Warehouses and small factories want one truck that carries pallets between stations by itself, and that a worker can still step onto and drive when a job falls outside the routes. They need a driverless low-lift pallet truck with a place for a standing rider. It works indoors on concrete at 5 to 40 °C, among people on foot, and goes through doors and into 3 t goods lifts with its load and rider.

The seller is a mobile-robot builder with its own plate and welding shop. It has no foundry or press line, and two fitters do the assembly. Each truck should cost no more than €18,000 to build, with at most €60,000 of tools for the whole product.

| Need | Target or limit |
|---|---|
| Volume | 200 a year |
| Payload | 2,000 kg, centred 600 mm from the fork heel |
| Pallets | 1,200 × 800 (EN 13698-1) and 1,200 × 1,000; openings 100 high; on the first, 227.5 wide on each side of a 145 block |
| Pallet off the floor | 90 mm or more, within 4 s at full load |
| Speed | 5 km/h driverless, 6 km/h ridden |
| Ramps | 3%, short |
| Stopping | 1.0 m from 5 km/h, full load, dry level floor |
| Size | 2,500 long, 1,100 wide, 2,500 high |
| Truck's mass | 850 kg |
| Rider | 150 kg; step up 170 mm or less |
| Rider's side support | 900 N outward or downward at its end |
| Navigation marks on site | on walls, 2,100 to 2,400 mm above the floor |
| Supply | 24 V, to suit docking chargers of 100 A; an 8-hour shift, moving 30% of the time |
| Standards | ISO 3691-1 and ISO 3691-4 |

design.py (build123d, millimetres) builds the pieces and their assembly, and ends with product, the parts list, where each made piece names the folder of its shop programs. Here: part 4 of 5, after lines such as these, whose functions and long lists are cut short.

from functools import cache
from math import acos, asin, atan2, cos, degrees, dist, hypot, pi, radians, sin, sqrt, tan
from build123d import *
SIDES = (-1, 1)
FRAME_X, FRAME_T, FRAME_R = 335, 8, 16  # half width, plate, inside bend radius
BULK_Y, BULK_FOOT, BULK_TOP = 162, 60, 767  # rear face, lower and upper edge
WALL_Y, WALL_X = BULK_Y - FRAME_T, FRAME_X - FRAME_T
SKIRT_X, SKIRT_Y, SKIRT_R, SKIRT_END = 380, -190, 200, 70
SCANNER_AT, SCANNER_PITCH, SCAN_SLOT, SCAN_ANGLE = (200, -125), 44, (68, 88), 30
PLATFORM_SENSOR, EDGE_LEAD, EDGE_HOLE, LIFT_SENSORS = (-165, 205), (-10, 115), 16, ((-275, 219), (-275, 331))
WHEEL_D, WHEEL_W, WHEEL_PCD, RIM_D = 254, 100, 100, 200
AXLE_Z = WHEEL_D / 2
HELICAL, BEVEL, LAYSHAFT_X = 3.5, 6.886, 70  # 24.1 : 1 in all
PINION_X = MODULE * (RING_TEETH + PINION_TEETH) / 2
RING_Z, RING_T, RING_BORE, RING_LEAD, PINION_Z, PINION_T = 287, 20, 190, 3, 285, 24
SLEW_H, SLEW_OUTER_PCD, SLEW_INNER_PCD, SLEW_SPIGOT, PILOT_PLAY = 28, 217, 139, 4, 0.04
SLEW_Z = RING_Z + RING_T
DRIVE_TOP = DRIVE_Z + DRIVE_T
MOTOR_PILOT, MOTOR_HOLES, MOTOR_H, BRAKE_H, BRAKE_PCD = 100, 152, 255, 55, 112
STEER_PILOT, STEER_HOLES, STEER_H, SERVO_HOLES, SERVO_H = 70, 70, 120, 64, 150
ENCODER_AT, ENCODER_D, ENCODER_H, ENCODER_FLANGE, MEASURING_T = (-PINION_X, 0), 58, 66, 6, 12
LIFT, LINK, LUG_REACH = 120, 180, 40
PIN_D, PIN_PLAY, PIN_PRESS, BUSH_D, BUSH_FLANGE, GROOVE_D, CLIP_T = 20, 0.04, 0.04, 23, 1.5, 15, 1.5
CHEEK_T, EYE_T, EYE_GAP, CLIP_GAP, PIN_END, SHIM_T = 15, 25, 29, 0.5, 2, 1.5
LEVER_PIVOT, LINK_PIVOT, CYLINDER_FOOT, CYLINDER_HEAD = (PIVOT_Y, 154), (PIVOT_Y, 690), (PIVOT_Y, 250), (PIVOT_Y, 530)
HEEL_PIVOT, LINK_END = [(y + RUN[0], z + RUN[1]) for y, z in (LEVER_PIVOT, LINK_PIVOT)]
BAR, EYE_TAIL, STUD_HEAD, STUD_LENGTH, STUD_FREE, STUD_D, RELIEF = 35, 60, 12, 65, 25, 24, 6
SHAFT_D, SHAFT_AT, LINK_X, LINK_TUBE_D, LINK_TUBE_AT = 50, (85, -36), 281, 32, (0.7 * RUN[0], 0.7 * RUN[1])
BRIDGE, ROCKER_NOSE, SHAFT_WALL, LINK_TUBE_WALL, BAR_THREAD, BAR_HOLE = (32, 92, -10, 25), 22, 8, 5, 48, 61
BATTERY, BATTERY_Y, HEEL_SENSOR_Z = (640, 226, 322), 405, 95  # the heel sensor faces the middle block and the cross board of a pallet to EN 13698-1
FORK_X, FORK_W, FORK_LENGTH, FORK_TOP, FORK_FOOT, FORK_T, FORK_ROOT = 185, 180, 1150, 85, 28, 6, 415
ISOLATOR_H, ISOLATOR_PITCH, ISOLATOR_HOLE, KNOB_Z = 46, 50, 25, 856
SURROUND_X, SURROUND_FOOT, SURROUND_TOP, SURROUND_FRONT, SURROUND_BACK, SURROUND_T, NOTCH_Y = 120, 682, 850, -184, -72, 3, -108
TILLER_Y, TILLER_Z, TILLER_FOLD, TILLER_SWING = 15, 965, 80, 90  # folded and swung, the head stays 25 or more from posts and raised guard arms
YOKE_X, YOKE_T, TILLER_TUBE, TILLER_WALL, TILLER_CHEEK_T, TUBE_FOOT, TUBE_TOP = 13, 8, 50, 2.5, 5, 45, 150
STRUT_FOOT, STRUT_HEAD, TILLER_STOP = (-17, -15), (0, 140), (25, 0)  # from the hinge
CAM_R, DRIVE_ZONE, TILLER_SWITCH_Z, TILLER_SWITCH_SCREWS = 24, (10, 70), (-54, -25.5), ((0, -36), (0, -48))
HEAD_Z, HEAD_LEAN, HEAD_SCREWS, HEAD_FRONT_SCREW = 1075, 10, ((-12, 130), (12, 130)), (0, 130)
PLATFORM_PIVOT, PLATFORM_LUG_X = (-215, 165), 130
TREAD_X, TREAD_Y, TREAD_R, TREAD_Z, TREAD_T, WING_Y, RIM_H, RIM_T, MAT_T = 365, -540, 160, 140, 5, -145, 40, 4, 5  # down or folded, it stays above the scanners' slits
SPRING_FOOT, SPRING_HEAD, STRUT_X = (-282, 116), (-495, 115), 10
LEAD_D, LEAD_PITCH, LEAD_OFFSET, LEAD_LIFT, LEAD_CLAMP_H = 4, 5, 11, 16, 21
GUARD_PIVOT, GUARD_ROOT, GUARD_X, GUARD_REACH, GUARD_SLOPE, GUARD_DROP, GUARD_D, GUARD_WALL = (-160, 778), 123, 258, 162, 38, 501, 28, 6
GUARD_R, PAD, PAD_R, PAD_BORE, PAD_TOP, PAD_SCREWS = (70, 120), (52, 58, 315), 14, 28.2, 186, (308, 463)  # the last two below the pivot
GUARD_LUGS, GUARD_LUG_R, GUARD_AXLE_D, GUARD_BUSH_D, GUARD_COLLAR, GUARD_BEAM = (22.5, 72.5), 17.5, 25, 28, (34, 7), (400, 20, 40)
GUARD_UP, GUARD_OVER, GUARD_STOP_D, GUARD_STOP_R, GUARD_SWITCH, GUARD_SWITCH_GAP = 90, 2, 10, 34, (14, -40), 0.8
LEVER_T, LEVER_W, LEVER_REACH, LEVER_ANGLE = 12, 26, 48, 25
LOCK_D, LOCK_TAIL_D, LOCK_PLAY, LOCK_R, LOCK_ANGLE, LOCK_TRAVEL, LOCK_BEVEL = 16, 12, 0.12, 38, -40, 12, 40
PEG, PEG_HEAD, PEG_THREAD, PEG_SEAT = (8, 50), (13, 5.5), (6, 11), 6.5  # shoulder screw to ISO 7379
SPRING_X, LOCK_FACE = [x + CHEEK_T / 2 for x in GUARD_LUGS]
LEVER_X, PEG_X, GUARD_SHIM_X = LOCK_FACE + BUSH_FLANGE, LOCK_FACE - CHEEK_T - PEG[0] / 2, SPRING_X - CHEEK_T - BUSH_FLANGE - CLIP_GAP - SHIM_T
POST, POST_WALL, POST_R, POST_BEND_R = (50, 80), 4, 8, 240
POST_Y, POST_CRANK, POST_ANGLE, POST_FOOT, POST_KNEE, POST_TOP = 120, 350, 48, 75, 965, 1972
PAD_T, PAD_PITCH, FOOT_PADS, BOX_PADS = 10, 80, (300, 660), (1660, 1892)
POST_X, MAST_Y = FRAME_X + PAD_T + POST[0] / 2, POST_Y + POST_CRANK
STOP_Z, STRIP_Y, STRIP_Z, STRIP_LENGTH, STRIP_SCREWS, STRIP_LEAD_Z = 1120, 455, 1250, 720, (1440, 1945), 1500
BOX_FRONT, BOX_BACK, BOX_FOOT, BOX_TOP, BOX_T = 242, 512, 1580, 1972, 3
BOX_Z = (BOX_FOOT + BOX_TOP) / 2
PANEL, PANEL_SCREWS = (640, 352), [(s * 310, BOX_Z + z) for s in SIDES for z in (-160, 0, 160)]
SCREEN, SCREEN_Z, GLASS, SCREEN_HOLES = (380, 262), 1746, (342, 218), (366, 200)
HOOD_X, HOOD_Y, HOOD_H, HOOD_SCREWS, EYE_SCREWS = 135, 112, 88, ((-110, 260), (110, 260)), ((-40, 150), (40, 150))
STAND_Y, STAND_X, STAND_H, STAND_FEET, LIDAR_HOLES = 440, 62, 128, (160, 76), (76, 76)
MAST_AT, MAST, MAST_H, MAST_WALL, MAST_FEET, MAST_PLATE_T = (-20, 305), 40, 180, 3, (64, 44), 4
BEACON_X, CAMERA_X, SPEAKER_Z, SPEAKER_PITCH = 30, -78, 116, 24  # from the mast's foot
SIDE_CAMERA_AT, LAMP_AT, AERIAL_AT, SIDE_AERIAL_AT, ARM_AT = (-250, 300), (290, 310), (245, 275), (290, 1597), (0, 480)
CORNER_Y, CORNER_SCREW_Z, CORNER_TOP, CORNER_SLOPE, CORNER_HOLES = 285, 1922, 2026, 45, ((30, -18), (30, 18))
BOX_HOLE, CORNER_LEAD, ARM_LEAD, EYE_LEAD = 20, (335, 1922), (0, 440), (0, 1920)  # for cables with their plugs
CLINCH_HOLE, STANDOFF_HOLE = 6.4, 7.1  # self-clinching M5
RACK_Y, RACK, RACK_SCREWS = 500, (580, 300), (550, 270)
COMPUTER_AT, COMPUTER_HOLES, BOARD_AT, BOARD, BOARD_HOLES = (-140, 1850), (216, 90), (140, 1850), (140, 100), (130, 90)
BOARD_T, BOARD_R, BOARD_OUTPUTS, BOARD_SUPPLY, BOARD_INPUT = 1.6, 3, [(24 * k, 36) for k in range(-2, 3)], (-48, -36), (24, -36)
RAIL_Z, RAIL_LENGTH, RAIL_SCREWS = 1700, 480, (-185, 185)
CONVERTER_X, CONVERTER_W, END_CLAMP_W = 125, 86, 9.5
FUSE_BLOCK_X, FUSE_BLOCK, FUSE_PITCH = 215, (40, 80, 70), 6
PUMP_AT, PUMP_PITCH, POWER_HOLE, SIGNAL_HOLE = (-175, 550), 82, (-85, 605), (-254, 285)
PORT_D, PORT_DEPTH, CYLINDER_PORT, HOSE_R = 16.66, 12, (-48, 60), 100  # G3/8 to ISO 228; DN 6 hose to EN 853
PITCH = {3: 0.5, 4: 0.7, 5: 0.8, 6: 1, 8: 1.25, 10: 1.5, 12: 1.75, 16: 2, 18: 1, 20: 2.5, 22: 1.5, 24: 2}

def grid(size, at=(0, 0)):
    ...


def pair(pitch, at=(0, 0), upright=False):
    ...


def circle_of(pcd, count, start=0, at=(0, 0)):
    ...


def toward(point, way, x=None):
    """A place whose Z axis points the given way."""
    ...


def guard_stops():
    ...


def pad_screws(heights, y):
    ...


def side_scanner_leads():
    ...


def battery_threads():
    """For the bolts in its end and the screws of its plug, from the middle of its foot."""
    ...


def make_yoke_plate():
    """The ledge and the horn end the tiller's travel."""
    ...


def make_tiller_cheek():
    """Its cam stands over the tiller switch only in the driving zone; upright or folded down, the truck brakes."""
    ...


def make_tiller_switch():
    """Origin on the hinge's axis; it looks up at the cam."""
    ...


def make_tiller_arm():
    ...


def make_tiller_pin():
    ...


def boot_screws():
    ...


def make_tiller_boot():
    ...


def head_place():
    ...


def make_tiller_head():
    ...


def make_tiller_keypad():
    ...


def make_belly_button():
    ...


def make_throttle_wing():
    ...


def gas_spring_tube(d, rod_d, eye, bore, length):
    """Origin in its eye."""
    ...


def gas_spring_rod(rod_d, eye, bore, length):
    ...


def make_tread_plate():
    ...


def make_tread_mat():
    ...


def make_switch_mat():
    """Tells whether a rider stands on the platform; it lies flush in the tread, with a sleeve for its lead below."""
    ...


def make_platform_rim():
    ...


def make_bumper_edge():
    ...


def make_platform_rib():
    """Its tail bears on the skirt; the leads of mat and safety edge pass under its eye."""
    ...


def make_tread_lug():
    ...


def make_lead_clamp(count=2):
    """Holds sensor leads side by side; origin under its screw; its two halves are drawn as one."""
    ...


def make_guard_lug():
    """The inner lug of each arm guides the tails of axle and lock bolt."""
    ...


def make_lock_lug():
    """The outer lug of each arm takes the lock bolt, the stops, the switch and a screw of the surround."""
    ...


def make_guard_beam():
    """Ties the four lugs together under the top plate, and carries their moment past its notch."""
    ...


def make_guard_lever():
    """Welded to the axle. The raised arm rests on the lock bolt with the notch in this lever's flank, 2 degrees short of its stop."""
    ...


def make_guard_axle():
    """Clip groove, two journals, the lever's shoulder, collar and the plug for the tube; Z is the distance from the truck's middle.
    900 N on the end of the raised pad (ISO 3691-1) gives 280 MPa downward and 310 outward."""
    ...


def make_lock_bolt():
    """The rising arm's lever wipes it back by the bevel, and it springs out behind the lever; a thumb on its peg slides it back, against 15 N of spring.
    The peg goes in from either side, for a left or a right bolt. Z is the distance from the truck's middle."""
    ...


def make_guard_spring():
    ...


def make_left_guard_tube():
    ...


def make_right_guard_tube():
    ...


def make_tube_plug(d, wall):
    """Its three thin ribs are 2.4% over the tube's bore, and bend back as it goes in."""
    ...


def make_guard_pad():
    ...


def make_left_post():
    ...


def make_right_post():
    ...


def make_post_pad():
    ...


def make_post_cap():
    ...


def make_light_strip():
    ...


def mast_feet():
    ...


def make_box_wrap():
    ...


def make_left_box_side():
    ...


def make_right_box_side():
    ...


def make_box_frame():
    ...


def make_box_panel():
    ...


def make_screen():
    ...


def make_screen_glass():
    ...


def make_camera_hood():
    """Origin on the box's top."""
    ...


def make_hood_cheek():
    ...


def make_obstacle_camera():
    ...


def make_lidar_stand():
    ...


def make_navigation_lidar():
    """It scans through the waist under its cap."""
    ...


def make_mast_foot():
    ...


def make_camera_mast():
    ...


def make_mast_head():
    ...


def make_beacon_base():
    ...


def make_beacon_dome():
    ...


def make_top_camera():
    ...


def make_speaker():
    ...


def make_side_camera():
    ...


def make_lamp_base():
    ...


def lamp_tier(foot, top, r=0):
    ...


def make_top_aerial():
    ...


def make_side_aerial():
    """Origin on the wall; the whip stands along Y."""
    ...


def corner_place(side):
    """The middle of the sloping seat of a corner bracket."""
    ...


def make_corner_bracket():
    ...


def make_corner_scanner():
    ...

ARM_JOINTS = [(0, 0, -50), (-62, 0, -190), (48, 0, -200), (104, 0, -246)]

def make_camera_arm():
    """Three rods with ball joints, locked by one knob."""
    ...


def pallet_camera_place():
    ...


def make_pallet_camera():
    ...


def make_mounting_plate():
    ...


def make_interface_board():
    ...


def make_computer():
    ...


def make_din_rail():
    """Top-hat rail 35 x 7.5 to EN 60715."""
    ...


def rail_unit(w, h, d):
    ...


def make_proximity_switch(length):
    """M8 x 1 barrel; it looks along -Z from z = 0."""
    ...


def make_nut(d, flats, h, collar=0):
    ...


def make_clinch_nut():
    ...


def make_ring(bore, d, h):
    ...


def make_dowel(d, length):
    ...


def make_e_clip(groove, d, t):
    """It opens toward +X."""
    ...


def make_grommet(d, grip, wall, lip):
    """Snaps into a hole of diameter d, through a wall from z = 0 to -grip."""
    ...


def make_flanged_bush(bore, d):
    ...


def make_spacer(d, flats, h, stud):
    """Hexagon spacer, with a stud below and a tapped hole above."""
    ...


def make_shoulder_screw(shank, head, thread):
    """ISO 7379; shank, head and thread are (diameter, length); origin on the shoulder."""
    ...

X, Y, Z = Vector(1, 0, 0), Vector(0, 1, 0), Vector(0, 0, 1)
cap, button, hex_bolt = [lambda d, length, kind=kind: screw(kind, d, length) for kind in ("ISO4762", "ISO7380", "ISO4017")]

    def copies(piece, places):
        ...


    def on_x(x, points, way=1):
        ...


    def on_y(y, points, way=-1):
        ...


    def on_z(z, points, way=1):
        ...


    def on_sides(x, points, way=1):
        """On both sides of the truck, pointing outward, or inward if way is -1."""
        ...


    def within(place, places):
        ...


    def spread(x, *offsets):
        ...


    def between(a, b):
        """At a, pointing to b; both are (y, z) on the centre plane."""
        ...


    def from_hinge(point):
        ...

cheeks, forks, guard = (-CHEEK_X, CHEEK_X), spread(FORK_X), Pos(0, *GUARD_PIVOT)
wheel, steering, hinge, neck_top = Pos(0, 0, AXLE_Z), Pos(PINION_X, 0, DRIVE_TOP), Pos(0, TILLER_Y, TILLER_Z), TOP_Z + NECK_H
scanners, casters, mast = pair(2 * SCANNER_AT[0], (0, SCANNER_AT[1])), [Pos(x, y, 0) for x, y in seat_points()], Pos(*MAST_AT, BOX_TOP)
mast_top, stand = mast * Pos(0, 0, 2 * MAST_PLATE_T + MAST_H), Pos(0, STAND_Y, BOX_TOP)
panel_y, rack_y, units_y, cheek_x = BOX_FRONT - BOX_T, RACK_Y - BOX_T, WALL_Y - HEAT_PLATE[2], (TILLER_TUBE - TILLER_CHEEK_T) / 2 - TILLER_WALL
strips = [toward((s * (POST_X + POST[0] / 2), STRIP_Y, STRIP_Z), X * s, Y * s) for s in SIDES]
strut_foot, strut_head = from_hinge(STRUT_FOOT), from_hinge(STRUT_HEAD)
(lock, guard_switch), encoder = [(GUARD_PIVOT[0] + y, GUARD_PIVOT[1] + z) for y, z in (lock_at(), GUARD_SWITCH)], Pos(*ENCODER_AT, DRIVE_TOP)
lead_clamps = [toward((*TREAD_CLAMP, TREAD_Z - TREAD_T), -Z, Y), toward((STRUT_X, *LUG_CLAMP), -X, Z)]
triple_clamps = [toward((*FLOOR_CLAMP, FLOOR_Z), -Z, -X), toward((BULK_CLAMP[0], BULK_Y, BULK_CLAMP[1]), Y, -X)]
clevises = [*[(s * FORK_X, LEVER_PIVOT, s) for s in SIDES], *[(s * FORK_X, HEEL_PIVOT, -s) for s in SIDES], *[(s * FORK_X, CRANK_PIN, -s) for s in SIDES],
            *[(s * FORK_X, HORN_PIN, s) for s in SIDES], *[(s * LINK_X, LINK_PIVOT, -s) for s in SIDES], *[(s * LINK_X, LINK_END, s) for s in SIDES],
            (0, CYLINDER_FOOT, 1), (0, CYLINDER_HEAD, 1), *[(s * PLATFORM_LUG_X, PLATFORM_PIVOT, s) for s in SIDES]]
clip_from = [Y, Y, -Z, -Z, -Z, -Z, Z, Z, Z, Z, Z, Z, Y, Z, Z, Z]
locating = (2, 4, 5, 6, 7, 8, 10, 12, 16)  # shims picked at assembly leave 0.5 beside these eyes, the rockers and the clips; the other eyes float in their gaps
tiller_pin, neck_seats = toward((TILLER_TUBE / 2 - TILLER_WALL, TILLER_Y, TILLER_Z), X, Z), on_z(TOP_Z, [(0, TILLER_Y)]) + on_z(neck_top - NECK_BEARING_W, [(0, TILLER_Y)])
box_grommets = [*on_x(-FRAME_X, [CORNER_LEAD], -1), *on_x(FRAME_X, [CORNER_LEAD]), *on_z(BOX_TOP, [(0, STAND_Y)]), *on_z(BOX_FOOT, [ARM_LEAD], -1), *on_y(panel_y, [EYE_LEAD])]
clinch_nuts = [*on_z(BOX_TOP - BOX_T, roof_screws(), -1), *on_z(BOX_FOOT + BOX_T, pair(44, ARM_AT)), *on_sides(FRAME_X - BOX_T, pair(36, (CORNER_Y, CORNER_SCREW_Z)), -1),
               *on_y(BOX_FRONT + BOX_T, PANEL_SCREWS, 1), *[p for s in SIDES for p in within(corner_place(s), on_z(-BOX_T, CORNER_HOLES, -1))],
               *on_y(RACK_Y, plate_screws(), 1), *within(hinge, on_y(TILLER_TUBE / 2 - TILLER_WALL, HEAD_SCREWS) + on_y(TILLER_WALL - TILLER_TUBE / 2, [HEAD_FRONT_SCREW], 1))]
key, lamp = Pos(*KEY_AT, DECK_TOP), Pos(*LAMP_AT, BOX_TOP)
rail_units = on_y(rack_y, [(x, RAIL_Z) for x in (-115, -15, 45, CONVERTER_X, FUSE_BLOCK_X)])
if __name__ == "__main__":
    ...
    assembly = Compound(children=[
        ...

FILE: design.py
        *copies(make_yoke_plate(), [hinge * Pos(x, 0, 0) for x in spread(YOKE_X)]),  # Yoke plate
        hinge * Pos(YOKE_X + YOKE_T / 2, 0, 0) * make_tiller_switch(),  # Tiller switch-1
        *copies(cap(3, 12), within(hinge, on_x(YOKE_X + YOKE_T / 2 + 6, TILLER_SWITCH_SCREWS))),  # Switch screw
        Pos(0, TILLER_Y, 0) * make_tiller_boot(),  # Tiller boot-1
        *copies(button(5, 12), within(Pos(0, TILLER_Y, 0), boot_screws())),  # Boot screw
        *copies(make_tiller_cheek(), [hinge * Pos(x, 0, 0) for x in spread(cheek_x)]),  # Tiller cheek
        hinge * make_tiller_arm(),  # Tiller arm-1
        tiller_pin * make_tiller_pin(),  # Tiller pin-1
        tiller_pin * Pos(0, 0, 2 * TILLER_WALL - TILLER_TUBE - CLIP_GAP - 1.12) * make_e_clip(9, 18.5, 1.1),  # Tiller clip-1
        toward((-22.5, *from_hinge(TILLER_STOP)), X) * make_dowel(8, 45),  # Tiller stop-1
        toward((-16, *strut_foot), X) * make_dowel(6, 32),  # Strut foot pin-1
        toward((-25, *strut_head), X) * make_dowel(6, 50),  # Strut head pin-1
        between(strut_head, strut_foot) * gas_spring_tube(15, 6, 17.6, 6, 85),  # Tiller strut tube-1
        between(strut_foot, strut_head) * gas_spring_rod(6, 17.6, 6, 105),  # Tiller strut rod-1
        head_place() * make_tiller_head(),  # Tiller head-1
        head_place() * make_tiller_keypad(),  # Tiller keypad-1
        head_place() * make_belly_button(),  # Belly button-1
        *copies(make_throttle_wing(), [head_place() * Pos(x, 0, 170) for x in spread(65.5)]),  # Throttle wing
        *copies(cap(5, 8), within(hinge, on_y(28, HEAD_SCREWS, 1) + on_y(-28, [HEAD_FRONT_SCREW]))),  # Head screw
        Pos(0, 0, TREAD_Z) * make_tread_plate(),  # Tread plate-1
        Pos(0, 0, TREAD_Z) * make_tread_mat(),  # Tread mat-1
        Pos(0, 0, TREAD_Z) * make_switch_mat(),  # Switch mat-1
        Pos(0, 0, TREAD_Z - TREAD_T) * make_platform_rim(),  # Platform rim-1
        Pos(0, 0, TREAD_Z - TREAD_T) * make_bumper_edge(),  # Bumper edge-1
        *copies(make_platform_rib(), [Pos(x, *PLATFORM_PIVOT) for x in spread(PLATFORM_LUG_X, *cheeks)]),  # Platform rib
        Pos(STRUT_X + FRAME_T / 2, *SPRING_HEAD) * make_tread_lug(),  # Tread lug-1
        between(SPRING_HEAD, SPRING_FOOT) * gas_spring_tube(18, 8, 19.6, 10, 190),  # Platform strut tube-1

        between(SPRING_FOOT, SPRING_HEAD) * gas_spring_rod(8, 19.6, 10, 195),  # Platform strut rod-1
        *copies(make_shoulder_screw((10, 20), (16, 7), (8, 13)), on_x(STRUT_X, [SPRING_FOOT, SPRING_HEAD], -1)),  # Shoulder screw
        *copies(make_lead_clamp(), lead_clamps),  # Lead clamp
        *copies(make_lead_clamp(3), triple_clamps),  # Triple lead clamp
        *copies(cap(4, 25), [p * Pos(0, 0, LEAD_CLAMP_H) for p in lead_clamps + triple_clamps]),  # Lead clamp screw
        *copies(make_guard_lug(), [guard * Pos(x, 0, 0) for x in spread(GUARD_LUGS[0])]),  # Guard lug
        *copies(make_lock_lug(), [guard * Pos(x, 0, 0) for x in spread(GUARD_LUGS[1])]),  # Lock lug
        *copies(make_flanged_bush(GUARD_AXLE_D, GUARD_BUSH_D), on_sides(LOCK_FACE, [GUARD_PIVOT])),  # Outer guard bush
        *copies(make_flanged_bush(PIN_D, BUSH_D), on_sides(SPRING_X - CHEEK_T, [GUARD_PIVOT], -1)),  # Inner guard bush
        Pos(0, NOTCH_Y + GUARD_BEAM[1] / 2, BULK_TOP - GUARD_BEAM[2] / 2) * make_guard_beam(),  # Guard beam-1
        *copies(make_dowel(GUARD_STOP_D, 30), within(guard, on_sides(LOCK_FACE - CHEEK_T, guard_stops()))),  # Guard stop
        *copies(make_proximity_switch(30), on_sides(LEVER_X - GUARD_SWITCH_GAP, [guard_switch], -1)),  # Guard switch
        *copies(make_nut(8, 13, 4), on_sides(LOCK_FACE - CHEEK_T, [guard_switch], -1)),  # Switch nut
        *copies(make_guard_axle(), [toward((0, *GUARD_PIVOT), X * s, Y) for s in SIDES]),  # Guard axle
        *copies(make_guard_lever(), [guard * Pos(x, 0, 0) for x in spread(LEVER_X + LEVER_T / 2)]),  # Guard lever
        *copies(make_lock_bolt(), [toward((0, *lock), X * s, Y * s) for s in SIDES]),  # Lock bolt
        *copies(make_shoulder_screw(PEG, PEG_HEAD, PEG_THREAD), on_y(lock[0] - PEG_SEAT, pair(2 * PEG_X, (0, lock[1])))),  # Lock peg
        guard * make_left_guard_tube(),  # Left guard tube-1
        guard * make_right_guard_tube(),  # Right guard tube-1
        *copies(make_guard_pad(), [guard * Pos(x, -GUARD_REACH, -PAD_TOP) for x in spread(GUARD_X)]),  # Guard pad
        *copies(make_tube_plug(GUARD_D, GUARD_WALL), within(guard, on_z(-GUARD_DROP, pair(2 * GUARD_X, (0, -GUARD_REACH)), -1))),  # Guard plug
        *copies(button(5, 40), [p for x in spread(GUARD_X) for p in within(guard, on_x(x + PAD[0] / 2, [(-GUARD_REACH, -z) for z in PAD_SCREWS]))]),  # Pad screw
        *copies(make_guard_spring(), on_sides(SPRING_X, [lock])),  # Guard spring
        *copies(make_ring(PIN_D, 28, SHIM_T), on_sides(GUARD_SHIM_X, [GUARD_PIVOT])),  # Guard shim
        *copies(make_e_clip(GROOVE_D, 29, CLIP_T), [toward((s * (GUARD_SHIM_X - 0.05), *GUARD_PIVOT), -X * s, Y) for s in SIDES]),  # Guard clip
        Pos(-POST_X, 0, 0) * make_left_post(),  # Left post-1
        Pos(POST_X, 0, 0) * make_right_post(),  # Right post-1
        *copies(make_post_pad(), [Pos(x, y, z) for x in spread(FRAME_X + PAD_T / 2) for y, heights in ((POST_Y, FOOT_PADS), (MAST_Y, BOX_PADS)) for z in heights]),  # Post pad
        *copies(cap(10, 20), on_sides(WALL_X, pad_screws(FOOT_PADS, POST_Y), -1) + on_sides(FRAME_X - BOX_T, pad_screws(BOX_PADS, MAST_Y), -1)),  # Post screw
        *copies(make_post_cap(), [Pos(x, MAST_Y, POST_TOP) for x in spread(POST_X)]),  # Post cap
        *copies(make_grommet(24, FRAME_T + PAD_T + POST_WALL, 1.2, 3), on_sides(WALL_X, [(POST_Y, FOOT_PADS[1])], -1)),  # Foot grommet
        *copies(make_grommet(24, BOX_T + PAD_T + POST_WALL, 1.2, 3), on_sides(FRAME_X - BOX_T, [(MAST_Y, BOX_PADS[0])], -1)),  # Head grommet
        *copies(make_grommet(44, FRAME_T, 2, 3), on_y(BULK_Y, [POWER_HOLE, SIGNAL_HOLE], 1)),  # Wall grommet
        on_y(SKIRT_Y, [EDGE_LEAD])[0] * make_grommet(EDGE_HOLE, FRAME_T, 2, 3),  # Skirt grommet-1
        *copies(make_grommet(EDGE_HOLE, FRAME_T, 2, 3), on_y(BULK_Y, side_scanner_leads(), 1)),  # Scanner grommet
        *copies(make_grommet(BOX_HOLE, BOX_T, 6, 3), box_grommets),  # Box grommet
        mast * make_grommet(24, BOX_T, 2, 3),  # Mast grommet-1
        *copies(make_light_strip(), strips),  # Light strip
        *copies(button(4, 10), [p for s in strips for p in within(s, on_z(5, [(0, z - STRIP_Z) for z in STRIP_SCREWS]))]),  # Strip screw
        make_box_wrap(),  # Box wrap-1
        Pos(BOX_T / 2 - FRAME_X, 0, 0) * make_left_box_side(),  # Left box side-1
        Pos(FRAME_X - BOX_T / 2, 0, 0) * make_right_box_side(),  # Right box side-1
        Pos(0, BOX_FRONT, 0) * make_box_frame(),  # Box frame-1
        Pos(0, BOX_FRONT, 0) * make_box_panel(),  # Box panel-1
        *copies(button(5, 10), on_y(panel_y, PANEL_SCREWS)),  # Panel screw
        Pos(0, panel_y, SCREEN_Z) * make_screen(),  # Screen-1
        Pos(0, panel_y, SCREEN_Z) * make_screen_glass(),  # Screen glass-1
        *copies(cap(4, 10), on_y(BOX_FRONT, grid(SCREEN_HOLES, (0, SCREEN_Z)), 1)),  # Screen screw
        *copies(make_clinch_nut(), clinch_nuts),  # Clinch nut
        *copies(make_ring(5, STANDOFF_HOLE, BOX_BACK - RACK_Y), on_y(BOX_BACK, grid(RACK_SCREWS, (0, BOX_Z)))),  # Rack spacer
        Pos(0, RACK_Y, BOX_Z) * make_mounting_plate(),  # Mounting plate-1
        *copies(button(5, 10), on_y(rack_y, grid(RACK_SCREWS, (0, BOX_Z)))),  # Rack screw
        on_y(rack_y, [COMPUTER_AT])[0] * make_computer(),  # Computer-1
        on_y(rack_y, [(0, RAIL_Z)])[0] * make_din_rail(),  # DIN rail-1
        *copies(button(5, 8), on_y(rack_y - 3, grid(COMPUTER_HOLES, COMPUTER_AT)) + on_y(rack_y - 1, [(x, RAIL_Z) for x in RAIL_SCREWS])),  # Rail screw
        rail_units[0] * rail_unit(110, 100, 120),  # Safety controller-1
        rail_units[1] * rail_unit(54, 116, 100),  # Network switch-1
        rail_units[2] * rail_unit(40, 116, 90),  # Wi-Fi client-1
        rail_units[3] * rail_unit(CONVERTER_W, 124, 129),  # DC converter-1
        rail_units[4] * rail_unit(*FUSE_BLOCK),  # Fuse block-1
        *copies(rail_unit(END_CLAMP_W, 56, 40), on_y(rack_y, pair(CONVERTER_W + END_CLAMP_W, (CONVERTER_X, RAIL_Z)))),  # End clamp
        *copies(make_spacer(3, 5.5, 10, 4), on_y(rack_y, grid(BOARD_HOLES, BOARD_AT))),  # Board spacer
        on_y(rack_y - 10, [BOARD_AT])[0] * make_interface_board(),  # Interface board-1
        *copies(cap(3, 6), on_y(rack_y - 10 - BOARD_T, grid(BOARD_HOLES, BOARD_AT))),  # Board screw
        Pos(0, 0, BOX_TOP) * make_camera_hood(),  # Camera hood-1
        *copies(make_hood_cheek(), [Pos(x, 0, BOX_TOP) for x in spread(HOOD_X - 2 * BOX_T)]),  # Hood cheek
        Pos(0, 0, BOX_TOP) * make_obstacle_camera(),  # Obstacle camera-1
        *copies(button(5, 10), on_z(BOX_TOP + BOX_T, HOOD_SCREWS + EYE_SCREWS)),  # Hood screw
        stand * make_lidar_stand(),  # Lidar stand-1
        stand * Pos(0, 0, STAND_H) * make_navigation_lidar(),  # Navigation lidar-1
        *copies(button(5, 10), within(stand, on_z(STAND_H - BOX_T, grid(LIDAR_HOLES), -1) + on_z(BOX_T, grid(STAND_FEET)))),  # Stand screw
        mast * make_mast_foot(),  # Mast foot-1
        mast * make_camera_mast(),  # Camera mast-1
        mast_top * Pos(0, 0, -MAST_PLATE_T) * make_mast_head(),  # Mast head-1
        mast_top * Pos(BEACON_X, 0, 0) * make_beacon_base(),  # Beacon base-1
        mast_top * Pos(BEACON_X, 0, 0) * make_beacon_dome(),  # Beacon dome-1
        mast_top * Pos(CAMERA_X, 0, 0) * make_top_camera(),  # Top camera-1
        mast * toward((-MAST / 2, 0, SPEAKER_Z), -X, Z) * make_speaker(),  # Speaker-1
        *copies(button(5, 12), within(mast, on_x(MAST_WALL - MAST / 2, pair(SPEAKER_PITCH, (0, SPEAKER_Z), upright=True)))),  # Speaker screw
        *copies(button(5, 10), within(mast_top, on_z(-MAST_PLATE_T, pair(60, (CAMERA_X, 0)) + pair(44, (BEACON_X, 0), upright=True), -1)) + on_z(BOX_TOP - BOX_T, mast_feet(), -1)),  # Mast screw
        Pos(*SIDE_CAMERA_AT, BOX_TOP) * make_side_camera(),  # Side camera-1
        *copies(button(5, 12), on_z(BOX_TOP + 5, pair(50, SIDE_CAMERA_AT, upright=True)) + on_z(BOX_FOOT - 6, pair(44, ARM_AT), -1)),  # Camera screw
        lamp * make_lamp_base(),  # Lamp base-1
        lamp * lamp_tier(40, 104),  # Green tier-1
        lamp * lamp_tier(104, 152),  # Red tier-1
        lamp * lamp_tier(152, 162, 5),  # Lamp cap-1
        Pos(*AERIAL_AT, BOX_TOP) * make_top_aerial(),  # Top aerial-1
        toward((-FRAME_X, *SIDE_AERIAL_AT), -X, -Y) * make_side_aerial(),  # Side aerial-1
        *copies(make_nut(12, 18, 6), on_z(BOX_TOP - BOX_T, [AERIAL_AT], -1) + on_x(BOX_T - FRAME_X, [SIDE_AERIAL_AT])),  # Aerial nut
        *copies(make_corner_bracket(), [Pos(s * FRAME_X, CORNER_Y, 0) * Rot(0, 0, 90 - s * 90) for s in SIDES]),  # Corner bracket
        *copies(button(5, 10), on_sides(FRAME_X + BOX_T, pair(36, (CORNER_Y, CORNER_SCREW_Z)))),  # Bracket screw
        *copies(make_corner_scanner(), [corner_place(s) for s in SIDES]),  # Corner scanner
        *copies(cap(5, 30), [p for s in SIDES for p in within(corner_place(s), on_z(22, CORNER_HOLES))]),  # Corner screw
        Pos(*ARM_AT, BOX_FOOT) * make_camera_arm(),  # Camera arm-1
        Pos(*ARM_AT, BOX_FOOT) * pallet_camera_place() * make_pallet_camera(),  # Pallet camera-1
    ])

    GREY, BLACK, ZINC, STEEL, RED = "#343a43 paint", "#15181e paint", "zinc steel", "steel", "#d2361f plastic"
    S355, S690, ALLOY, DARK = "structural steel S355", "structural steel S690QL", "alloy steel 42CrMo4", "#1c1f25 plastic"

    def n(name, *numbers):
        return [f"{name}-{k}" for k in numbers or [1]]

    def upto(name, last, first=1):
        return n(name, *range(first, last + 1))

    def one(*names):
        return [f"{name}-1" for name in names]

    def made(material, finish, *names, **more):
        return {name: {"folder": name.lower().replace(" ", "_"), "material": material, "finish": finish, **more} for name in names}

    def standard(bought, *names, **more):
        return {name: {"bought": bought, **more} for name in names}

    def unit(bought, grams, finish="black plastic", material="aluminium", threads=(), **more):
        return {"bought": bought, "grams": grams, "finish": finish, "material": material, **({"threads": list(threads)} if threads else {}), **more}

    def thread(d, a, b, points=((0, 0),), axis="Z", male=False, pitch=None):
        spot = lambda uv, w: {"X": [w, *uv], "Y": [uv[0], w, uv[1]], "Z": [*uv, w]}[axis]
        return [{"male": male, "d": d, "pitch": pitch or PITCH[d], "from": spot(p, a), "to": spot(p, b)} for p in points]

    def joined(how, firsts, seconds):
        """Each of the first with each of the second if one list is a single copy, else in pairs."""
        count = max(len(firsts), len(seconds))
        return [[firsts[k * len(firsts) // count], seconds[k * len(seconds) // count], how] for k in range(count)]

    def hinge_joint(name, on, moves, at, axis, span=None, **more):
        return {"name": name, "type": "hinge", "on": on, "moves": moves, "at": list(at), "axis": list(axis), **({"range": list(span)} if span else {}), **more}

    def slide_joint(name, on, moves, at, axis, span, **more):
        return {**hinge_joint(name, on, moves, at, axis, span, **more), "type": "slide"}

    def put(names, way=None, travel=60, **more):
        return {"put": names, **({"from": list(way), "travel": travel} if way else {}), **more}

    def along(names, *moves):
        return {"put": names, "path": [list(move) for move in moves]}

    def sides(names, travel=60, way=1):
        """The left half of the copies from the left and the right half from the right, or from the middle if way is -1."""
        return [put(names[k * len(names) // 2:(k + 1) * len(names) // 2], X * s * way, travel) for k, s in enumerate(SIDES)]

    def keepers(*numbers):
        return [put(n("Keeper screw", k), X * clevises[k - 1][2], 20) for k in numbers]

    def shims(*numbers):
        return [copy for k in numbers if k in locating for copy in n("Pivot shim", 2 * locating.index(k) + 1, 2 * locating.index(k) + 2)]

    def pinned(*numbers):
        steps = []
        for k in numbers:
            way_in, head = (Y * 35, Z * 90) if k < 3 else (clip_from[k - 1] * 50,), X * clevises[k - 1][2]
            steps += [*([along(shims(k), *way_in)] if k in locating else []), put(n("Linkage pin", k), head, 70), along(n("Clip shim", k), head * -9, *way_in), along(n("Pin clip", k), *way_in)]
        return steps

    def pin_sets(*numbers):
        return [copy for name in ("Linkage pin", "Clip shim", "Pin clip", "Keeper screw") for copy in n(name, *numbers)] + shims(*numbers)

    def group(name, *steps):
        return {"group": name, "steps": list(steps)}

    def way_of(place, local=Z):
        return (place * Location(local)).position - place.position

    GEARBOX, PLANETARY_BOX, SLEWING = "helical-bevel wheel gearbox 24.1:1", "two-stage planetary gearbox 40:1, frame 90", "sealed slewing ball bearing 86 x 240 x 28 with centring seats"
    MOTOR, SERVO, BRAKE = "induction motor 24 V 2.5 kW 7.1 Nm 3350 rpm", "servo motor 24 V 750 W 2.39 Nm with absolute encoder", "spring-applied brake 24 V 20 Nm"
    CASTER, WHEEL, CYLINDER = "sprung swivel castor 100 x 40, 500 kg, preload 800 N, travel 12", "polyurethane drive wheel 254 x 100, 1560 kg", "single-acting hydraulic cylinder 50/40 x 120, 160 bar"
    HEAD, LAMP = "tiller head with throttle, keypad and belly button, 24 V CAN, M8 plug", "stack lamp 24 V 4 W"
    WHEEL_ANGLE = "two-channel absolute multiturn safety encoder 24 V with measuring gear, module 3, 18 teeth"
    ANGLE, ISOLATOR, BEACON = "hollow-shaft angle sensor 24 V with friction damper", "emergency battery isolator 400 A", "LED beacon 24 V 3 W"
    TILLER_STRUT, PLATFORM_STRUT, DASH, TOUCH = "gas spring 15/6, 300 N, stroke 30", "gas spring 18/8, 300 N, stroke 120", "truck display 24 V CAN", "touch screen 16 inch 24 V 20 W"
    LEFT_RIGHT, panel_thread, gear_top = ("left", "right"), thread(22, 0, -14, male=True), RING_Z - AXLE_Z
    strut_travel = dist(STRUT_FOOT, STRUT_HEAD) - dist(STRUT_FOOT, (-STRUT_HEAD[1] * sin(radians(TILLER_FOLD)), STRUT_HEAD[1] * cos(radians(TILLER_FOLD))))
    folded_head = (PLATFORM_PIVOT[0] + SPRING_HEAD[1] - PLATFORM_PIVOT[1], PLATFORM_PIVOT[1] - SPRING_HEAD[0] + PLATFORM_PIVOT[0])
    arms_up = {f"{side} guard": GUARD_UP for side in LEFT_RIGHT}
    arms_free, arms_locked = [{f"{side} lock": travel for side in LEFT_RIGHT} for travel in (LOCK_TRAVEL, 0)]
    port = lambda *more, **kind: thread(PORT_D, *more, pitch=1.337, **kind)
    battery_bolts, plug_screws = battery_threads()
    guard_lugs = upto("Guard lug", 2) + upto("Lock lug", 2)

    pieces = {
        **made(S355, GREY, "Bulkhead", "Skirt", "Caster shelf", "Ear cap", "Ledge", "Lever lug", "Frame lug", "Platform lug", "Spring lug", "Top plate", "Guard lug", "Lock lug", "Guard beam",
               "Scanner shelf", "Cross rib", "Foot lug", "Clamp lug", "Drive seat", "Drive plate",
               "Lift lever", "Cross shaft", "Upper link", "Link tube", "Bar eye", "Horn eye", "Rocker horn", "Rocker bridge",
               "Battery housing", "Battery floor", "Battery roof", "Battery door", "Partition", "Heel lug", "Link lug", "Head rib", "Fork", "Fork nose", "Fork stiffener", "Heel gusset",
               "Tread plate", "Platform rim", "Platform rib", "Tread lug"),
        **made(S355, BLACK, "Battery lid", "Tiller spindle", "Yoke base", "Yoke plate", "Tiller cheek", "Tiller arm", "Guard lever", "Left guard tube", "Right guard tube", "Post pad"),
        **made(S690, GREY, "Rocker arm"), **made(S690, BLACK, "Guard axle"),
        **made(S355, GREY, "Push bar", threads=thread(STUD_D, 0, BAR_THREAD, axis="Y")), **made(S355, GREY, "Bar stud", threads=thread(STUD_D, STUD_HEAD + RELIEF, STUD_HEAD + STUD_LENGTH, male=True)),
        **made("mild steel S235", "#232833 paint", "Left post", "Right post", "Stop plate"),
        **made("mild steel S235", "#161b28 paint", "Box wrap", "Left box side", "Right box side", "Box frame", "Box panel", "Camera hood", "Hood cheek"),
        **made("mild steel S235", GREY, "Lidar stand", "Mast foot", "Camera mast", "Mast head", "Corner bracket", "Fork conduit"),
        **made("mild steel S235", ZINC, "Tiller neck", "Neck spacer", "Roller spacer"),
        **made("galvanised steel DX51D", ZINC, "Mounting plate", "Caster shim"),
        **made(ALLOY, STEEL, "Linkage pin", "Rocker pin", "Tiller pin", "Steering pinion"), **made(ALLOY, "blackened steel", "Lock bolt"),
        **made("hardened shaft steel", STEEL, "Roller axle"),
        **made("steel C45", STEEL, "Ring gear"),
        **made("spring steel", "blackened steel", "Guard spring"),
        **made("aluminium 5052-H32", "aluminium", "Heat plate"),
        **made("ABS", RED, "Drive cover"),
        **made("ABS", "#30353d plastic", "Deck"),
        **made("ABS", DARK, "Tiller surround", "Tiller boot"),
        **made("TPU", DARK, "Guard pad"),
        **made("rubber NR", "#6f7886 rubber", "Tread mat"),
        **made("FR4", "green plastic", "Interface board"),
        **standard("ISO4762 M3x6", "Board screw"), **standard("ISO4762 M4x10", "Encoder screw", "Screen screw"), **standard("ISO4762 M5x8", "Head screw", finish=ZINC),
        **standard("ISO4762 M4x25", "Lead clamp screw"), **standard("ISO4762 M5x16", "Side scanner screw"), **standard("ISO4762 M6x12", "Contact screw"),
        **standard("ISO4762 M5x10", "Sensor screw", "Keeper screw"), **standard("ISO7380 M5x12", "Surround screw", "Boot screw", "Speaker screw", "Camera screw"), **standard("ISO4762 M3x12", "Switch screw"),
        **standard("ISO4762 M5x30", "Scanner screw", "Corner screw", "Clamp screw"), **standard("ISO4762 M6x16", "Pinion screw"), **standard("ISO4762 M6x20", "Servo screw", "Unit screw", "Plug screw"),
        **standard("ISO4762 M6x65", "Brake screw"), **standard("ISO4762 M6x18", "Roof screw"), **standard("ISO4762 M8x18", "Heat plate screw", "Neck screw", "Encoder bolt"),
        **standard("ISO4762 M8x25", "Steering screw"), **standard("ISO4762 M8x50", "Outer ring screw"), **standard("ISO4762 M12x40", "Seat screw"),
        **standard("ISO4762 M10x30", "Motor screw", "Caster screw"), **standard("ISO4762 M10x20", "Post screw"), **standard("ISO10642 M8x35", "Inner ring screw"),
        **standard("ISO7380 M5x8", "Rail screw"), **standard("ISO7380 M5x40", "Pad screw"), **standard("ISO7380 M6x12", "Cover screw"), **standard("ISO7380 M10x25", "Ledge screw", "Battery bolt"),
        **standard("ISO7380 M4x10", "Strip screw"), **standard("ISO7380 M5x10", "Panel screw", "Rack screw", "Hood screw", "Stand screw", "Mast screw", "Bracket screw"),
        **standard("ISO7380 M4x8", "Stop screw"), **standard("ISO7380 M6x10", "Door screw"), **standard("ISO7380 M6x16", "Isolator screw"), **standard("ISO4017 M10x25", "Wheel bolt", "Pump bolt"),
        **standard("ISO4035 M20", "Spindle nut"), **standard("ISO4035 M24x2", "Bar nut"), **standard("ISO4035 M8x1", "Switch nut"), **standard("ISO4035 M12", "Aerial nut"),
        **standard("ISO4026 M6x12", "Axle set screw"), **standard("ISO4026 M4x4", "Rotor set screw"), **standard("DIN6799 9", "Tiller clip"),
        **standard("CLINCH M5", "Clinch nut"), **standard("STANDOFF M5x12", "Rack spacer"),
        **standard("ISO2338 10x30", "Seat dowel", "Guard stop"),
        **standard("ISO2338 8x40", "Swing stop"), **standard("ISO2338 8x45", "Tiller stop"), **standard("ISO2338 6x32", "Strut foot pin"), **standard("ISO2338 6x50", "Strut head pin"),
        **standard("BEARING 6204", "Roller outer ring", "Roller inner ring"), **standard("BEARING 6005", "Neck outer ring", "Neck inner ring"),
        **{name: unit("E-clip DIN 6799 size 15", 4, STEEL, "spring steel") for name in ("Pin clip", "Rocker clip", "Guard clip")},
        "Pivot bush": unit("PTFE-lined bronze bush 20 x 23 x 25", 20, "bronze", "bronze"),
        **{name: unit("PTFE-lined flanged bronze bush 20 x 23 x 16.5", 16, "bronze", "bronze") for name in ("Rocker bush", "Inner guard bush")},
        "Outer guard bush": unit("PTFE-lined flanged bronze bush 25 x 28 x 16.5", 21, "bronze", "bronze"),
        "Shaft key": unit("parallel key DIN 6885 B 6 x 6 x 20", 6, STEEL, "steel"),
        "Pinion washer": unit("shaft end washer 6.6 x 24 x 2", 6, ZINC, "steel"),
        "Cover washer": unit("washer ISO 7093 M6", 3, "blackened steel", "steel"),
        **{name: unit("support washer DIN 988 20 x 28 x 2", 5, STEEL, "steel") for name in ("Spindle shim", "Roller washer")},
        **{name: unit("shim washer DIN 988 20 x 28 x 1.5", 4, STEEL, "steel") for name in ("Pivot shim", "Rocker shim", "Clip shim", "Guard shim")},
        "Shoulder screw": unit("shoulder screw ISO 7379 10 x 20", 27, "blackened steel", "steel", thread(8, 0, -13, male=True)),
        "Lock peg": unit("shoulder screw ISO 7379 8 x 50", 27, "blackened steel", "steel", thread(PEG_THREAD[0], 0, -PEG_THREAD[1], male=True)),
        "Hose elbow": unit("hose elbow G3/8 for DN 6, 225 bar", 150, ZINC, "steel", port(0, -PORT_DEPTH, male=True)),
        "Burst valve": unit("hose burst valve G3/8 with 45 degree end for DN 6, 225 bar", 170, ZINC, "steel", port(0, -PORT_DEPTH, male=True)),
        "Deck spacer": unit("hexagon spacer M6 x 80", 52, ZINC, "steel", thread(6, 0, -8, male=True) + thread(6, 80, 65)),
        "Cable clamp": unit("block clamp for three cables, 13, 5 and 13", 18, DARK, "PP"), "Lead clamp": unit("block clamp for two cables, 4 and 4", 6, DARK, "PP"),
        "Triple lead clamp": unit("block clamp for three cables, 4, 4 and 4", 6, DARK, "PP"),
        **{name: unit("rubber grommet 16", 2, "black rubber", "rubber") for name in ("Skirt grommet", "Scanner grommet")},
        "Board spacer": unit("hexagon spacer M3 x 10", 2, "brass", "brass", thread(3, 0, -4, male=True) + thread(3, 10, 2.5)),
        "Panel nut": unit("ring nut M22 x 1.5", 3, DARK, "PA6", thread(22, 0, 6)),
        "Blanking plug": unit("rubber blanking plug 50", 25, "#343a43 rubber", "rubber"),
        "Charge grommet": unit("rubber grommet 30", 4, "black rubber", "rubber"), "Isolator collar": unit("flanged rubber grommet 25", 10, "#c01822 rubber", "rubber"),
        "Foot grommet": unit("snap-in cable grommet 24, grip 22", 3, DARK, "PA6"), "Head grommet": unit("snap-in cable grommet 24, grip 17", 3, DARK, "PA6"),
        "Wall grommet": unit("rubber grommet 44", 6, "black rubber", "rubber"), "Mast grommet": unit("rubber grommet 24", 3, "black rubber", "rubber"), "Box grommet": unit("slit rubber grommet 20", 3, "black rubber", "rubber"),
        "Spindle bush": unit("slit push-in cable bush 12", 0.6, DARK, "PA6"),
        "Guard plug": unit("ribbed tube plug 28", 2, DARK, "HDPE", flexible=True), "Shaft plug": unit("ribbed tube plug 50", 5, DARK, "HDPE", flexible=True),
        "Post cap": unit("ribbed tube plug 80 x 50", 28, DARK, "HDPE"),
        "Caster plate": unit(CASTER, 750, ZINC, "steel"), "Caster fork": unit(CASTER, 1450, ZINC, "steel"), "Caster arm": unit(CASTER, 750, ZINC, "steel"),
        "Caster spring": unit(CASTER, 290, "#d9b21c paint", "spring steel"), "Caster wheel": unit(CASTER, 1100, "#a8742c rubber", "polyurethane"),
        "Slewing inner ring": unit(SLEWING, 3200, STEEL, "steel", thread(8, SLEW_H, SLEW_SPIGOT + 2, circle_of(SLEW_INNER_PCD, 6))), "Slewing outer ring": unit(SLEWING, 3600, STEEL, "steel"),
        "Gearbox housing": unit(GEARBOX, 19000, "dark grey paint", "cast iron", thread(8, gear_top, gear_top - 15, circle_of(SLEW_OUTER_PCD, 6, 30))),
        "Gearbox output": unit(GEARBOX, 4900, STEEL, "steel", thread(10, -10, 7.8, circle_of(WHEEL_PCD, 5, 90), "X")),
        "Gearbox layshaft": unit(GEARBOX, 900, STEEL, "steel"), "Gearbox input": unit(GEARBOX, 300, STEEL, "steel"),
        "Wheel rim": unit(WHEEL, 6300, "dark grey paint", "steel"), "Drive tyre": unit(WHEEL, 2200, "#a8742c rubber", "polyurethane"),
        "Traction stator": unit(MOTOR, 22000, "aluminium", "steel", thread(6, MOTOR_H, MOTOR_H - 16, circle_of(BRAKE_PCD, 3))), "Traction rotor": unit(MOTOR, 9000, STEEL, "steel"),
        "Brake magnet": unit(BRAKE, 3600, ZINC, "steel", thread(4, BRAKE_H, BRAKE_H - 12, pair(64))), "Brake disc": unit(BRAKE, 300, "blackened steel", "steel"),
        "Motor encoder": unit("bearingless incremental safety encoder 5 V with two independent outputs", 90),
        "Steering gearbox": unit(PLANETARY_BOX, 2600, "aluminium", "steel", thread(6, STEER_H, STEER_H - 16, circle_of(SERVO_HOLES * sqrt(2), 4))),
        "Steering output": unit(PLANETARY_BOX, 1100, STEEL, "steel", thread(6, PINION_Z + 0.5 - DRIVE_TOP, PINION_Z + 16.5 - DRIVE_TOP)), "Steering sun": unit(PLANETARY_BOX, 450, STEEL, "steel"),
        "Servo stator": unit(SERVO, 2200, "black paint", "steel"), "Servo rotor": unit(SERVO, 800, STEEL, "steel"),
        "Steering encoder": unit(WHEEL_ANGLE, 550, "aluminium"), "Measuring gear": unit(WHEEL_ANGLE, 300, STEEL, "steel"),
        "Cylinder barrel": unit(CYLINDER, 3200, "black paint", "steel", port(CYLINDER_PORT[0], CYLINDER_PORT[0] + PORT_DEPTH + 2, [(0, CYLINDER_PORT[1])], "X")), "Cylinder rod": unit(CYLINDER, 2300, "chrome", "steel"),
        "Power pack": unit("hydraulic power pack 24 V 1.2 kW, 160 bar, with check, relief and lowering valves and a pressure-compensated lowering flow regulator 6.6 l/min", 13000, "aluminium", "steel",
                           thread(10, 0, -20, pair(PUMP_PITCH), "Y") + port(0, -PORT_DEPTH - 2, axis="Y")),
        "Load roller": unit("polyurethane load roller 82 x 126", 1900, "#a8742c rubber", "steel"),

        "Battery": unit("lithium iron phosphate battery 24 V 160 Ah with protection and thermistors", 90000, "dark grey paint", "steel",
                        thread(10, BATTERY[0] / 2, BATTERY[0] / 2 - 22, battery_bolts, "X") + thread(6, BATTERY[2], BATTERY[2] - 12, plug_screws)),
        "Charge contacts": unit("charging contact plate 100 A with pilot pad, on an insulating base", 700, "copper", "copper"),
        "Charge contactor": unit("sealed contactor 24 V 200 A", 450), "Main fuse": unit("fuse holder with 300 A main fuse and 125 A charging fuse", 260),
        "Traction controller": unit("AC traction controller 24 V 250 A with pump output", 1700),
        "Steering controller": unit("steering servo controller 24 V 70 A", 800),
        "Contactor": unit("sealed main contactor 24 V 400 A with mirror contact", 650), "Fuse holder": unit("fuse holder with 150 A, 80 A, 20 A and 5 A fuses and a negative bar", 300),
        "Sensor block": unit("safety input block 24 V, 12 ports", 380, "#d9b21c plastic", "PC"), "Battery plug": unit("screw-locked battery connector 350 A with data pins", 420, "red plastic", "PC"),
        "Safety block": unit("two-channel safety block 24 V with speed monitor, 4 outputs and 8 inputs", 420, "#d9b21c plastic", "PC"),
        "Isolator": unit(ISOLATOR, 600, threads=thread(10, KNOB_Z - BULK_TOP + 12, KNOB_Z - BULK_TOP, male=True) + thread(6, 0, -10, pair(ISOLATOR_PITCH))),
        "Isolator knob": unit(ISOLATOR + " knob", 40, "#c01822 plastic", "PA6", thread(10, 0, 14)),
        "Guard switch": unit("inductive switch M8 x 30 24 V, range 2", 12, "nickel", "brass", thread(8, 0, 30, male=True, pitch=1)),
        "Tiller switch": unit("flat inductive switch 24 V, two channels", 8, DARK, "PC"), "Switch mat": unit("two-channel switch mat 560 x 200, 24 V", 750, "#6f7886 rubber", "rubber"),
        "Key switch": unit("key switch 22 mm 24 V", 70, "chrome", threads=panel_thread), "Push button": unit("push button 22 mm 24 V", 35, "grey plastic", threads=panel_thread),
        "Stop button": unit("one-piece emergency stop button 22 mm, two channels, with plug", 60, "#d8262c plastic", threads=panel_thread),
        "Display": unit(DASH, 220, DARK, "ABS"), "Display glass": unit(DASH, 10, "#b4c8e6 plastic", "glass"),
        "Photo sensor": unit("photoelectric sensor M18 24 V with M8 plug", 60, "nickel", "brass", thread(18, 0, -50, male=True)),
        "Sensor nut": unit("lock nut M18 x 1", 8, "nickel", "brass", thread(18, 0, 4)),
        "Low scanner": unit("safety laser scanner 24 V 4 W", 250, "#d9b21c plastic", threads=thread(5, 0, 12, pair(SCANNER_PITCH, upright=True))),
        "Corner scanner": unit("obstacle laser scanner 24 V 3 W", 200, "#3c4442 plastic"),
        "Navigation lidar": unit("navigation lidar 24 V 10 W", 1100, "#4c5560 paint", threads=thread(5, 0, 12, grid(LIDAR_HOLES))),
        "Obstacle camera": unit("3D obstacle camera 24 V 6 W", 500, threads=thread(5, 0, -10, EYE_SCREWS)),
        "Top camera": unit("stereo camera 24 V 4 W", 380, "#2c303a plastic", threads=thread(5, 0, 12, pair(60))),
        "Side camera": unit("camera on a ball mount 24 V 5 W", 750),
        "Pallet camera": unit("pallet camera 24 V 3 W", 120, "#3a2c34 plastic", threads=thread(6, 0, 10)),
        "Camera arm": unit("articulated camera arm 300 with foot", 420, "black paint", threads=[{"male": True, "d": 6, "pitch": 1, "from": list(ARM_JOINTS[3]), "to": list((pallet_camera_place() * Pos(0, 0, 8)).position)}]),
        "Speaker": unit("warning speaker 24 V 5 W", 160, threads=thread(5, 0, 14, pair(SPEAKER_PITCH))),
        "Beacon base": unit(BEACON, 90, threads=thread(5, 0, 12, pair(44, upright=True))), "Beacon dome": unit(BEACON, 70, "#ff3a3a plastic", "PC"),
        "Lamp base": unit(LAMP, 90, "grey plastic", "PC", thread(22, 0, -14, male=True)), "Green tier": unit(LAMP, 60, "#25e09a plastic", "PC"),
        "Red tier": unit(LAMP, 50, "#c85560 plastic", "PC"), "Lamp cap": unit(LAMP, 15, "#4a2a38 plastic", "PC"),
        "Light strip": unit("LED strip light 24 V 10 W", 380, "#fff1da plastic", "PC"),
        "Top aerial": unit("Wi-Fi whip aerial M12", 30, threads=thread(12, 0, -12, male=True)), "Side aerial": unit("Wi-Fi elbow aerial M12", 25, threads=thread(12, 0, -12, male=True)),
        "Screen": unit(TOUCH, 3000, threads=thread(4, 0, -8, grid(SCREEN_HOLES), "Y")), "Screen glass": unit(TOUCH, 280, "#c3d6ee plastic", "glass"),
        "Computer": unit("fanless navigation computer 24 V 60 W", 2200, "aluminium"), "DIN rail": unit(f"DIN rail 35 x 7.5 x {RAIL_LENGTH}", 168, ZINC, "steel"),
        "Safety controller": unit("two-channel safety controller 24 V with CAN gateway", 600, "#d9b21c plastic", "PC"), "Network switch": unit("PoE Ethernet switch 24 V, 16 ports", 550, "#2c4f8c paint"),
        "Wi-Fi client": unit("Wi-Fi client 24 V", 400, "grey paint"), "DC converter": unit("isolated DC converter 24 V to 24 V 480 W", 1400, "aluminium"),
        "Fuse block": unit("six-way fuse block for DIN rail 35, 32 V 30 A, with negative bar and mini blade fuses of 2, 5 and 7.5 A", 120, "grey plastic", "PA6"),
        "End clamp": unit("snap-on end clamp for DIN rail 35, 9.5 wide", 8, "grey plastic", "PA6"),
        "Tiller head": unit(HEAD, 1700, DARK, "PA6-GF30"), "Tiller keypad": unit(HEAD, 150, "#3d4654 plastic", "PA6"),
        "Belly button": unit(HEAD, 120, "#d8303a plastic", "PA6"), "Throttle wing": unit(HEAD, 30, "#b8283c plastic", "PA6"),
        "Angle sensor": unit(ANGLE, 220, "aluminium"), "Angle rotor": unit(ANGLE, 120, STEEL, "steel", thread(4, 12, 8, [(0, -37)], "X")),
        "Tiller strut tube": unit(TILLER_STRUT, 70, "black paint", "steel"), "Tiller strut rod": unit(TILLER_STRUT, 35, "chrome", "steel"),
        "Platform strut tube": unit(PLATFORM_STRUT, 180, "black paint", "steel"), "Platform strut rod": unit(PLATFORM_STRUT, 95, "chrome", "steel"),
        "Bumper edge": unit("rubber safety edge 25 x 16, two-channel, 24 V", 500, "#59616e rubber", "rubber"),
    }

    bodies = {
        "frame": one("Bulkhead"),
        "turntable": [*one("Slewing outer ring", "Ring gear", "Gearbox housing"), *upto("Outer ring screw", 6)],
        "wheel": [*one("Gearbox output", "Wheel rim", "Drive tyre"), *upto("Wheel bolt", 5)],
        "layshaft": one("Gearbox layshaft"), "rotor": [*one("Gearbox input", "Traction rotor", "Brake disc"), *n("Shaft key", 3, 4)],
        "pinion": one("Steering output", "Steering pinion", "Shaft key", "Pinion washer", "Pinion screw"), "servo": [*one("Steering sun", "Servo rotor"), *n("Shaft key", 2)],
        "measuring gear": one("Measuring gear"),
        "lever": [*upto("Lift lever", 4), *one("Cross shaft"), *upto("Shaft plug", 2), *pin_sets(*range(1, 7))],
        "link": [*upto("Upper link", 2), *one("Link tube"), *upto("Pivot bush", 12, 9)],
        "barrel": one("Cylinder barrel", "Burst valve"), "ram": one("Cylinder rod"),
        "load frame": [*one("Battery housing", "Battery floor", "Battery roof", "Partition", "Battery lid", "Battery door", "Battery", "Battery plug", "Main fuse"),
                       *upto("Cable clamp", 2), *one("Triple lead clamp"), *n("Lead clamp screw", 3),
                       *one("Charge contacts", "Charge contactor", "Charge grommet"), *n("Ledge", 3, 4), *upto("Ledge screw", 8, 5), *upto("Heel lug", 2), *upto("Link lug", 4), *upto("Head rib", 2),
                       *upto("Fork", 2), *upto("Fork nose", 2), *upto("Fork stiffener", 4), *upto("Heel gusset", 4), *upto("Fork conduit", 2), *upto("Battery bolt", 2), *upto("Contact screw", 4),
                       *upto("Door screw", 6), *upto("Roof screw", 4), *upto("Plug screw", 2), *upto("Clamp screw", 4), *upto("Blanking plug", 2), *n("Pivot bush", 3, 4), *pin_sets(11, 12, 14),
                       *upto("Rocker pin", 4), *upto("Rocker shim", 4), *upto("Rocker clip", 8), *upto("Photo sensor", 6, 4), *upto("Sensor nut", 6, 4)],
        "yoke": [*one("Tiller spindle", "Neck spacer", "Spindle shim", "Spindle nut", "Angle rotor", "Rotor set screw", "Yoke base", "Tiller boot", "Strut foot pin", "Tiller switch"),
                 *upto("Switch screw", 2), *upto("Yoke plate", 2), *upto("Boot screw", 2), *upto("Neck inner ring", 2), *upto("Spindle bush", 2)],
        "tiller": [*one("Tiller arm", "Tiller pin", "Tiller clip", "Tiller stop", "Strut head pin", "Tiller head", "Tiller keypad", "Belly button"), *upto("Tiller cheek", 2), *upto("Throttle wing", 2), *upto("Head screw", 3), *upto("Clinch nut", 33, 31)],
        "tiller strut rod": one("Tiller strut rod"), "tiller strut tube": one("Tiller strut tube"),
        "platform": [*one("Tread plate", "Tread mat", "Switch mat", "Platform rim", "Bumper edge", "Tread lug", "Lead clamp", "Lead clamp screw"), *upto("Platform rib", 4), *pin_sets(15, 16), *n("Shoulder screw", 2)],
        "platform strut rod": one("Platform strut rod"), "platform strut tube": one("Platform strut tube"),
    }
    joints = [
        hinge_joint("steer", "frame", "turntable", (0, 0, SLEW_Z + SLEW_H / 2), Z, (-90, 90)),
        hinge_joint("traction", "turntable", "wheel", (0, 0, AXLE_Z), X),
        hinge_joint("layshaft", "turntable", "layshaft", (LAYSHAFT_X, 0, RING_Z - 50), Z),
        hinge_joint("traction rotor", "turntable", "rotor", (0, 0, RING_Z), Z),
        hinge_joint("pinion", "frame", "pinion", (PINION_X, 0, DRIVE_TOP), Z),
        hinge_joint("servo rotor", "frame", "servo", (PINION_X, 0, DRIVE_TOP + STEER_H), Z),
        hinge_joint("measuring gear", "frame", "measuring gear", (*ENCODER_AT, DRIVE_TOP), Z),
        hinge_joint("cylinder foot", "frame", "barrel", (0, *CYLINDER_FOOT), X),
        slide_joint("lift", "barrel", "ram", (0, *CYLINDER_HEAD), Z, (0, LIFT)),
        hinge_joint("lever", "frame", "lever", (FORK_X, *LEVER_PIVOT), X),
        hinge_joint("heel", "lever", "load frame", (FORK_X, *HEEL_PIVOT), X),
        hinge_joint("upper link", "frame", "link", (LINK_X, *LINK_PIVOT), X),
        hinge_joint("tiller swing", "frame", "yoke", (0, TILLER_Y, neck_top), Z, (-TILLER_SWING, TILLER_SWING), holds_by=one("Angle sensor", "Angle rotor")),
        hinge_joint("tiller", "yoke", "tiller", (0, TILLER_Y, TILLER_Z), X, (0, TILLER_FOLD), holds_by="hand"),  # let go, its gas spring stands it upright
        hinge_joint("tiller strut eye", "yoke", "tiller strut rod", (0, *strut_foot), X),
        slide_joint("tiller strut", "tiller strut rod", "tiller strut tube", (0, *strut_head), way_of(between(strut_head, strut_foot)), (0, strut_travel)),
        hinge_joint("platform", "frame", "platform", (PLATFORM_LUG_X, *PLATFORM_PIVOT), -X, (0, 90), after=arms_up, holds_by="hand"),  # its weight keeps it down and its gas spring keeps it up
        hinge_joint("platform strut eye", "frame", "platform strut rod", (0, *SPRING_FOOT), X),
        slide_joint("platform strut", "platform strut rod", "platform strut tube", (0, *SPRING_HEAD), way_of(between(SPRING_FOOT, SPRING_HEAD)), (0, dist(SPRING_FOOT, folded_head) - dist(SPRING_FOOT, SPRING_HEAD))),
    ]
    loops = [{"between": list(pair_), "at": list(at), "axis": list(X)} for pair_, at in (
        (("ram", "load frame"), (0, *CYLINDER_HEAD)), (("link", "load frame"), (LINK_X, *LINK_END)),
        (("tiller strut tube", "tiller"), (0, *strut_head)), (("platform strut tube", "platform"), (0, *SPRING_HEAD)))]
    stops = [{"joint": joint, "at": at, "between": one(*names)} for joint, at, names in (
        ("tiller swing", -TILLER_SWING, ("Yoke base", "Swing stop")), ("tiller swing", TILLER_SWING, ("Yoke base", "Swing stop")),
        ("tiller", 0, ("Tiller stop", "Yoke plate")), ("tiller", TILLER_FOLD, ("Tiller stop", "Yoke plate")),
        ("platform", 0, ("Platform rib", "Skirt")), ("platform", 90, ("Tread plate", "Platform lug")))]
    springs = []
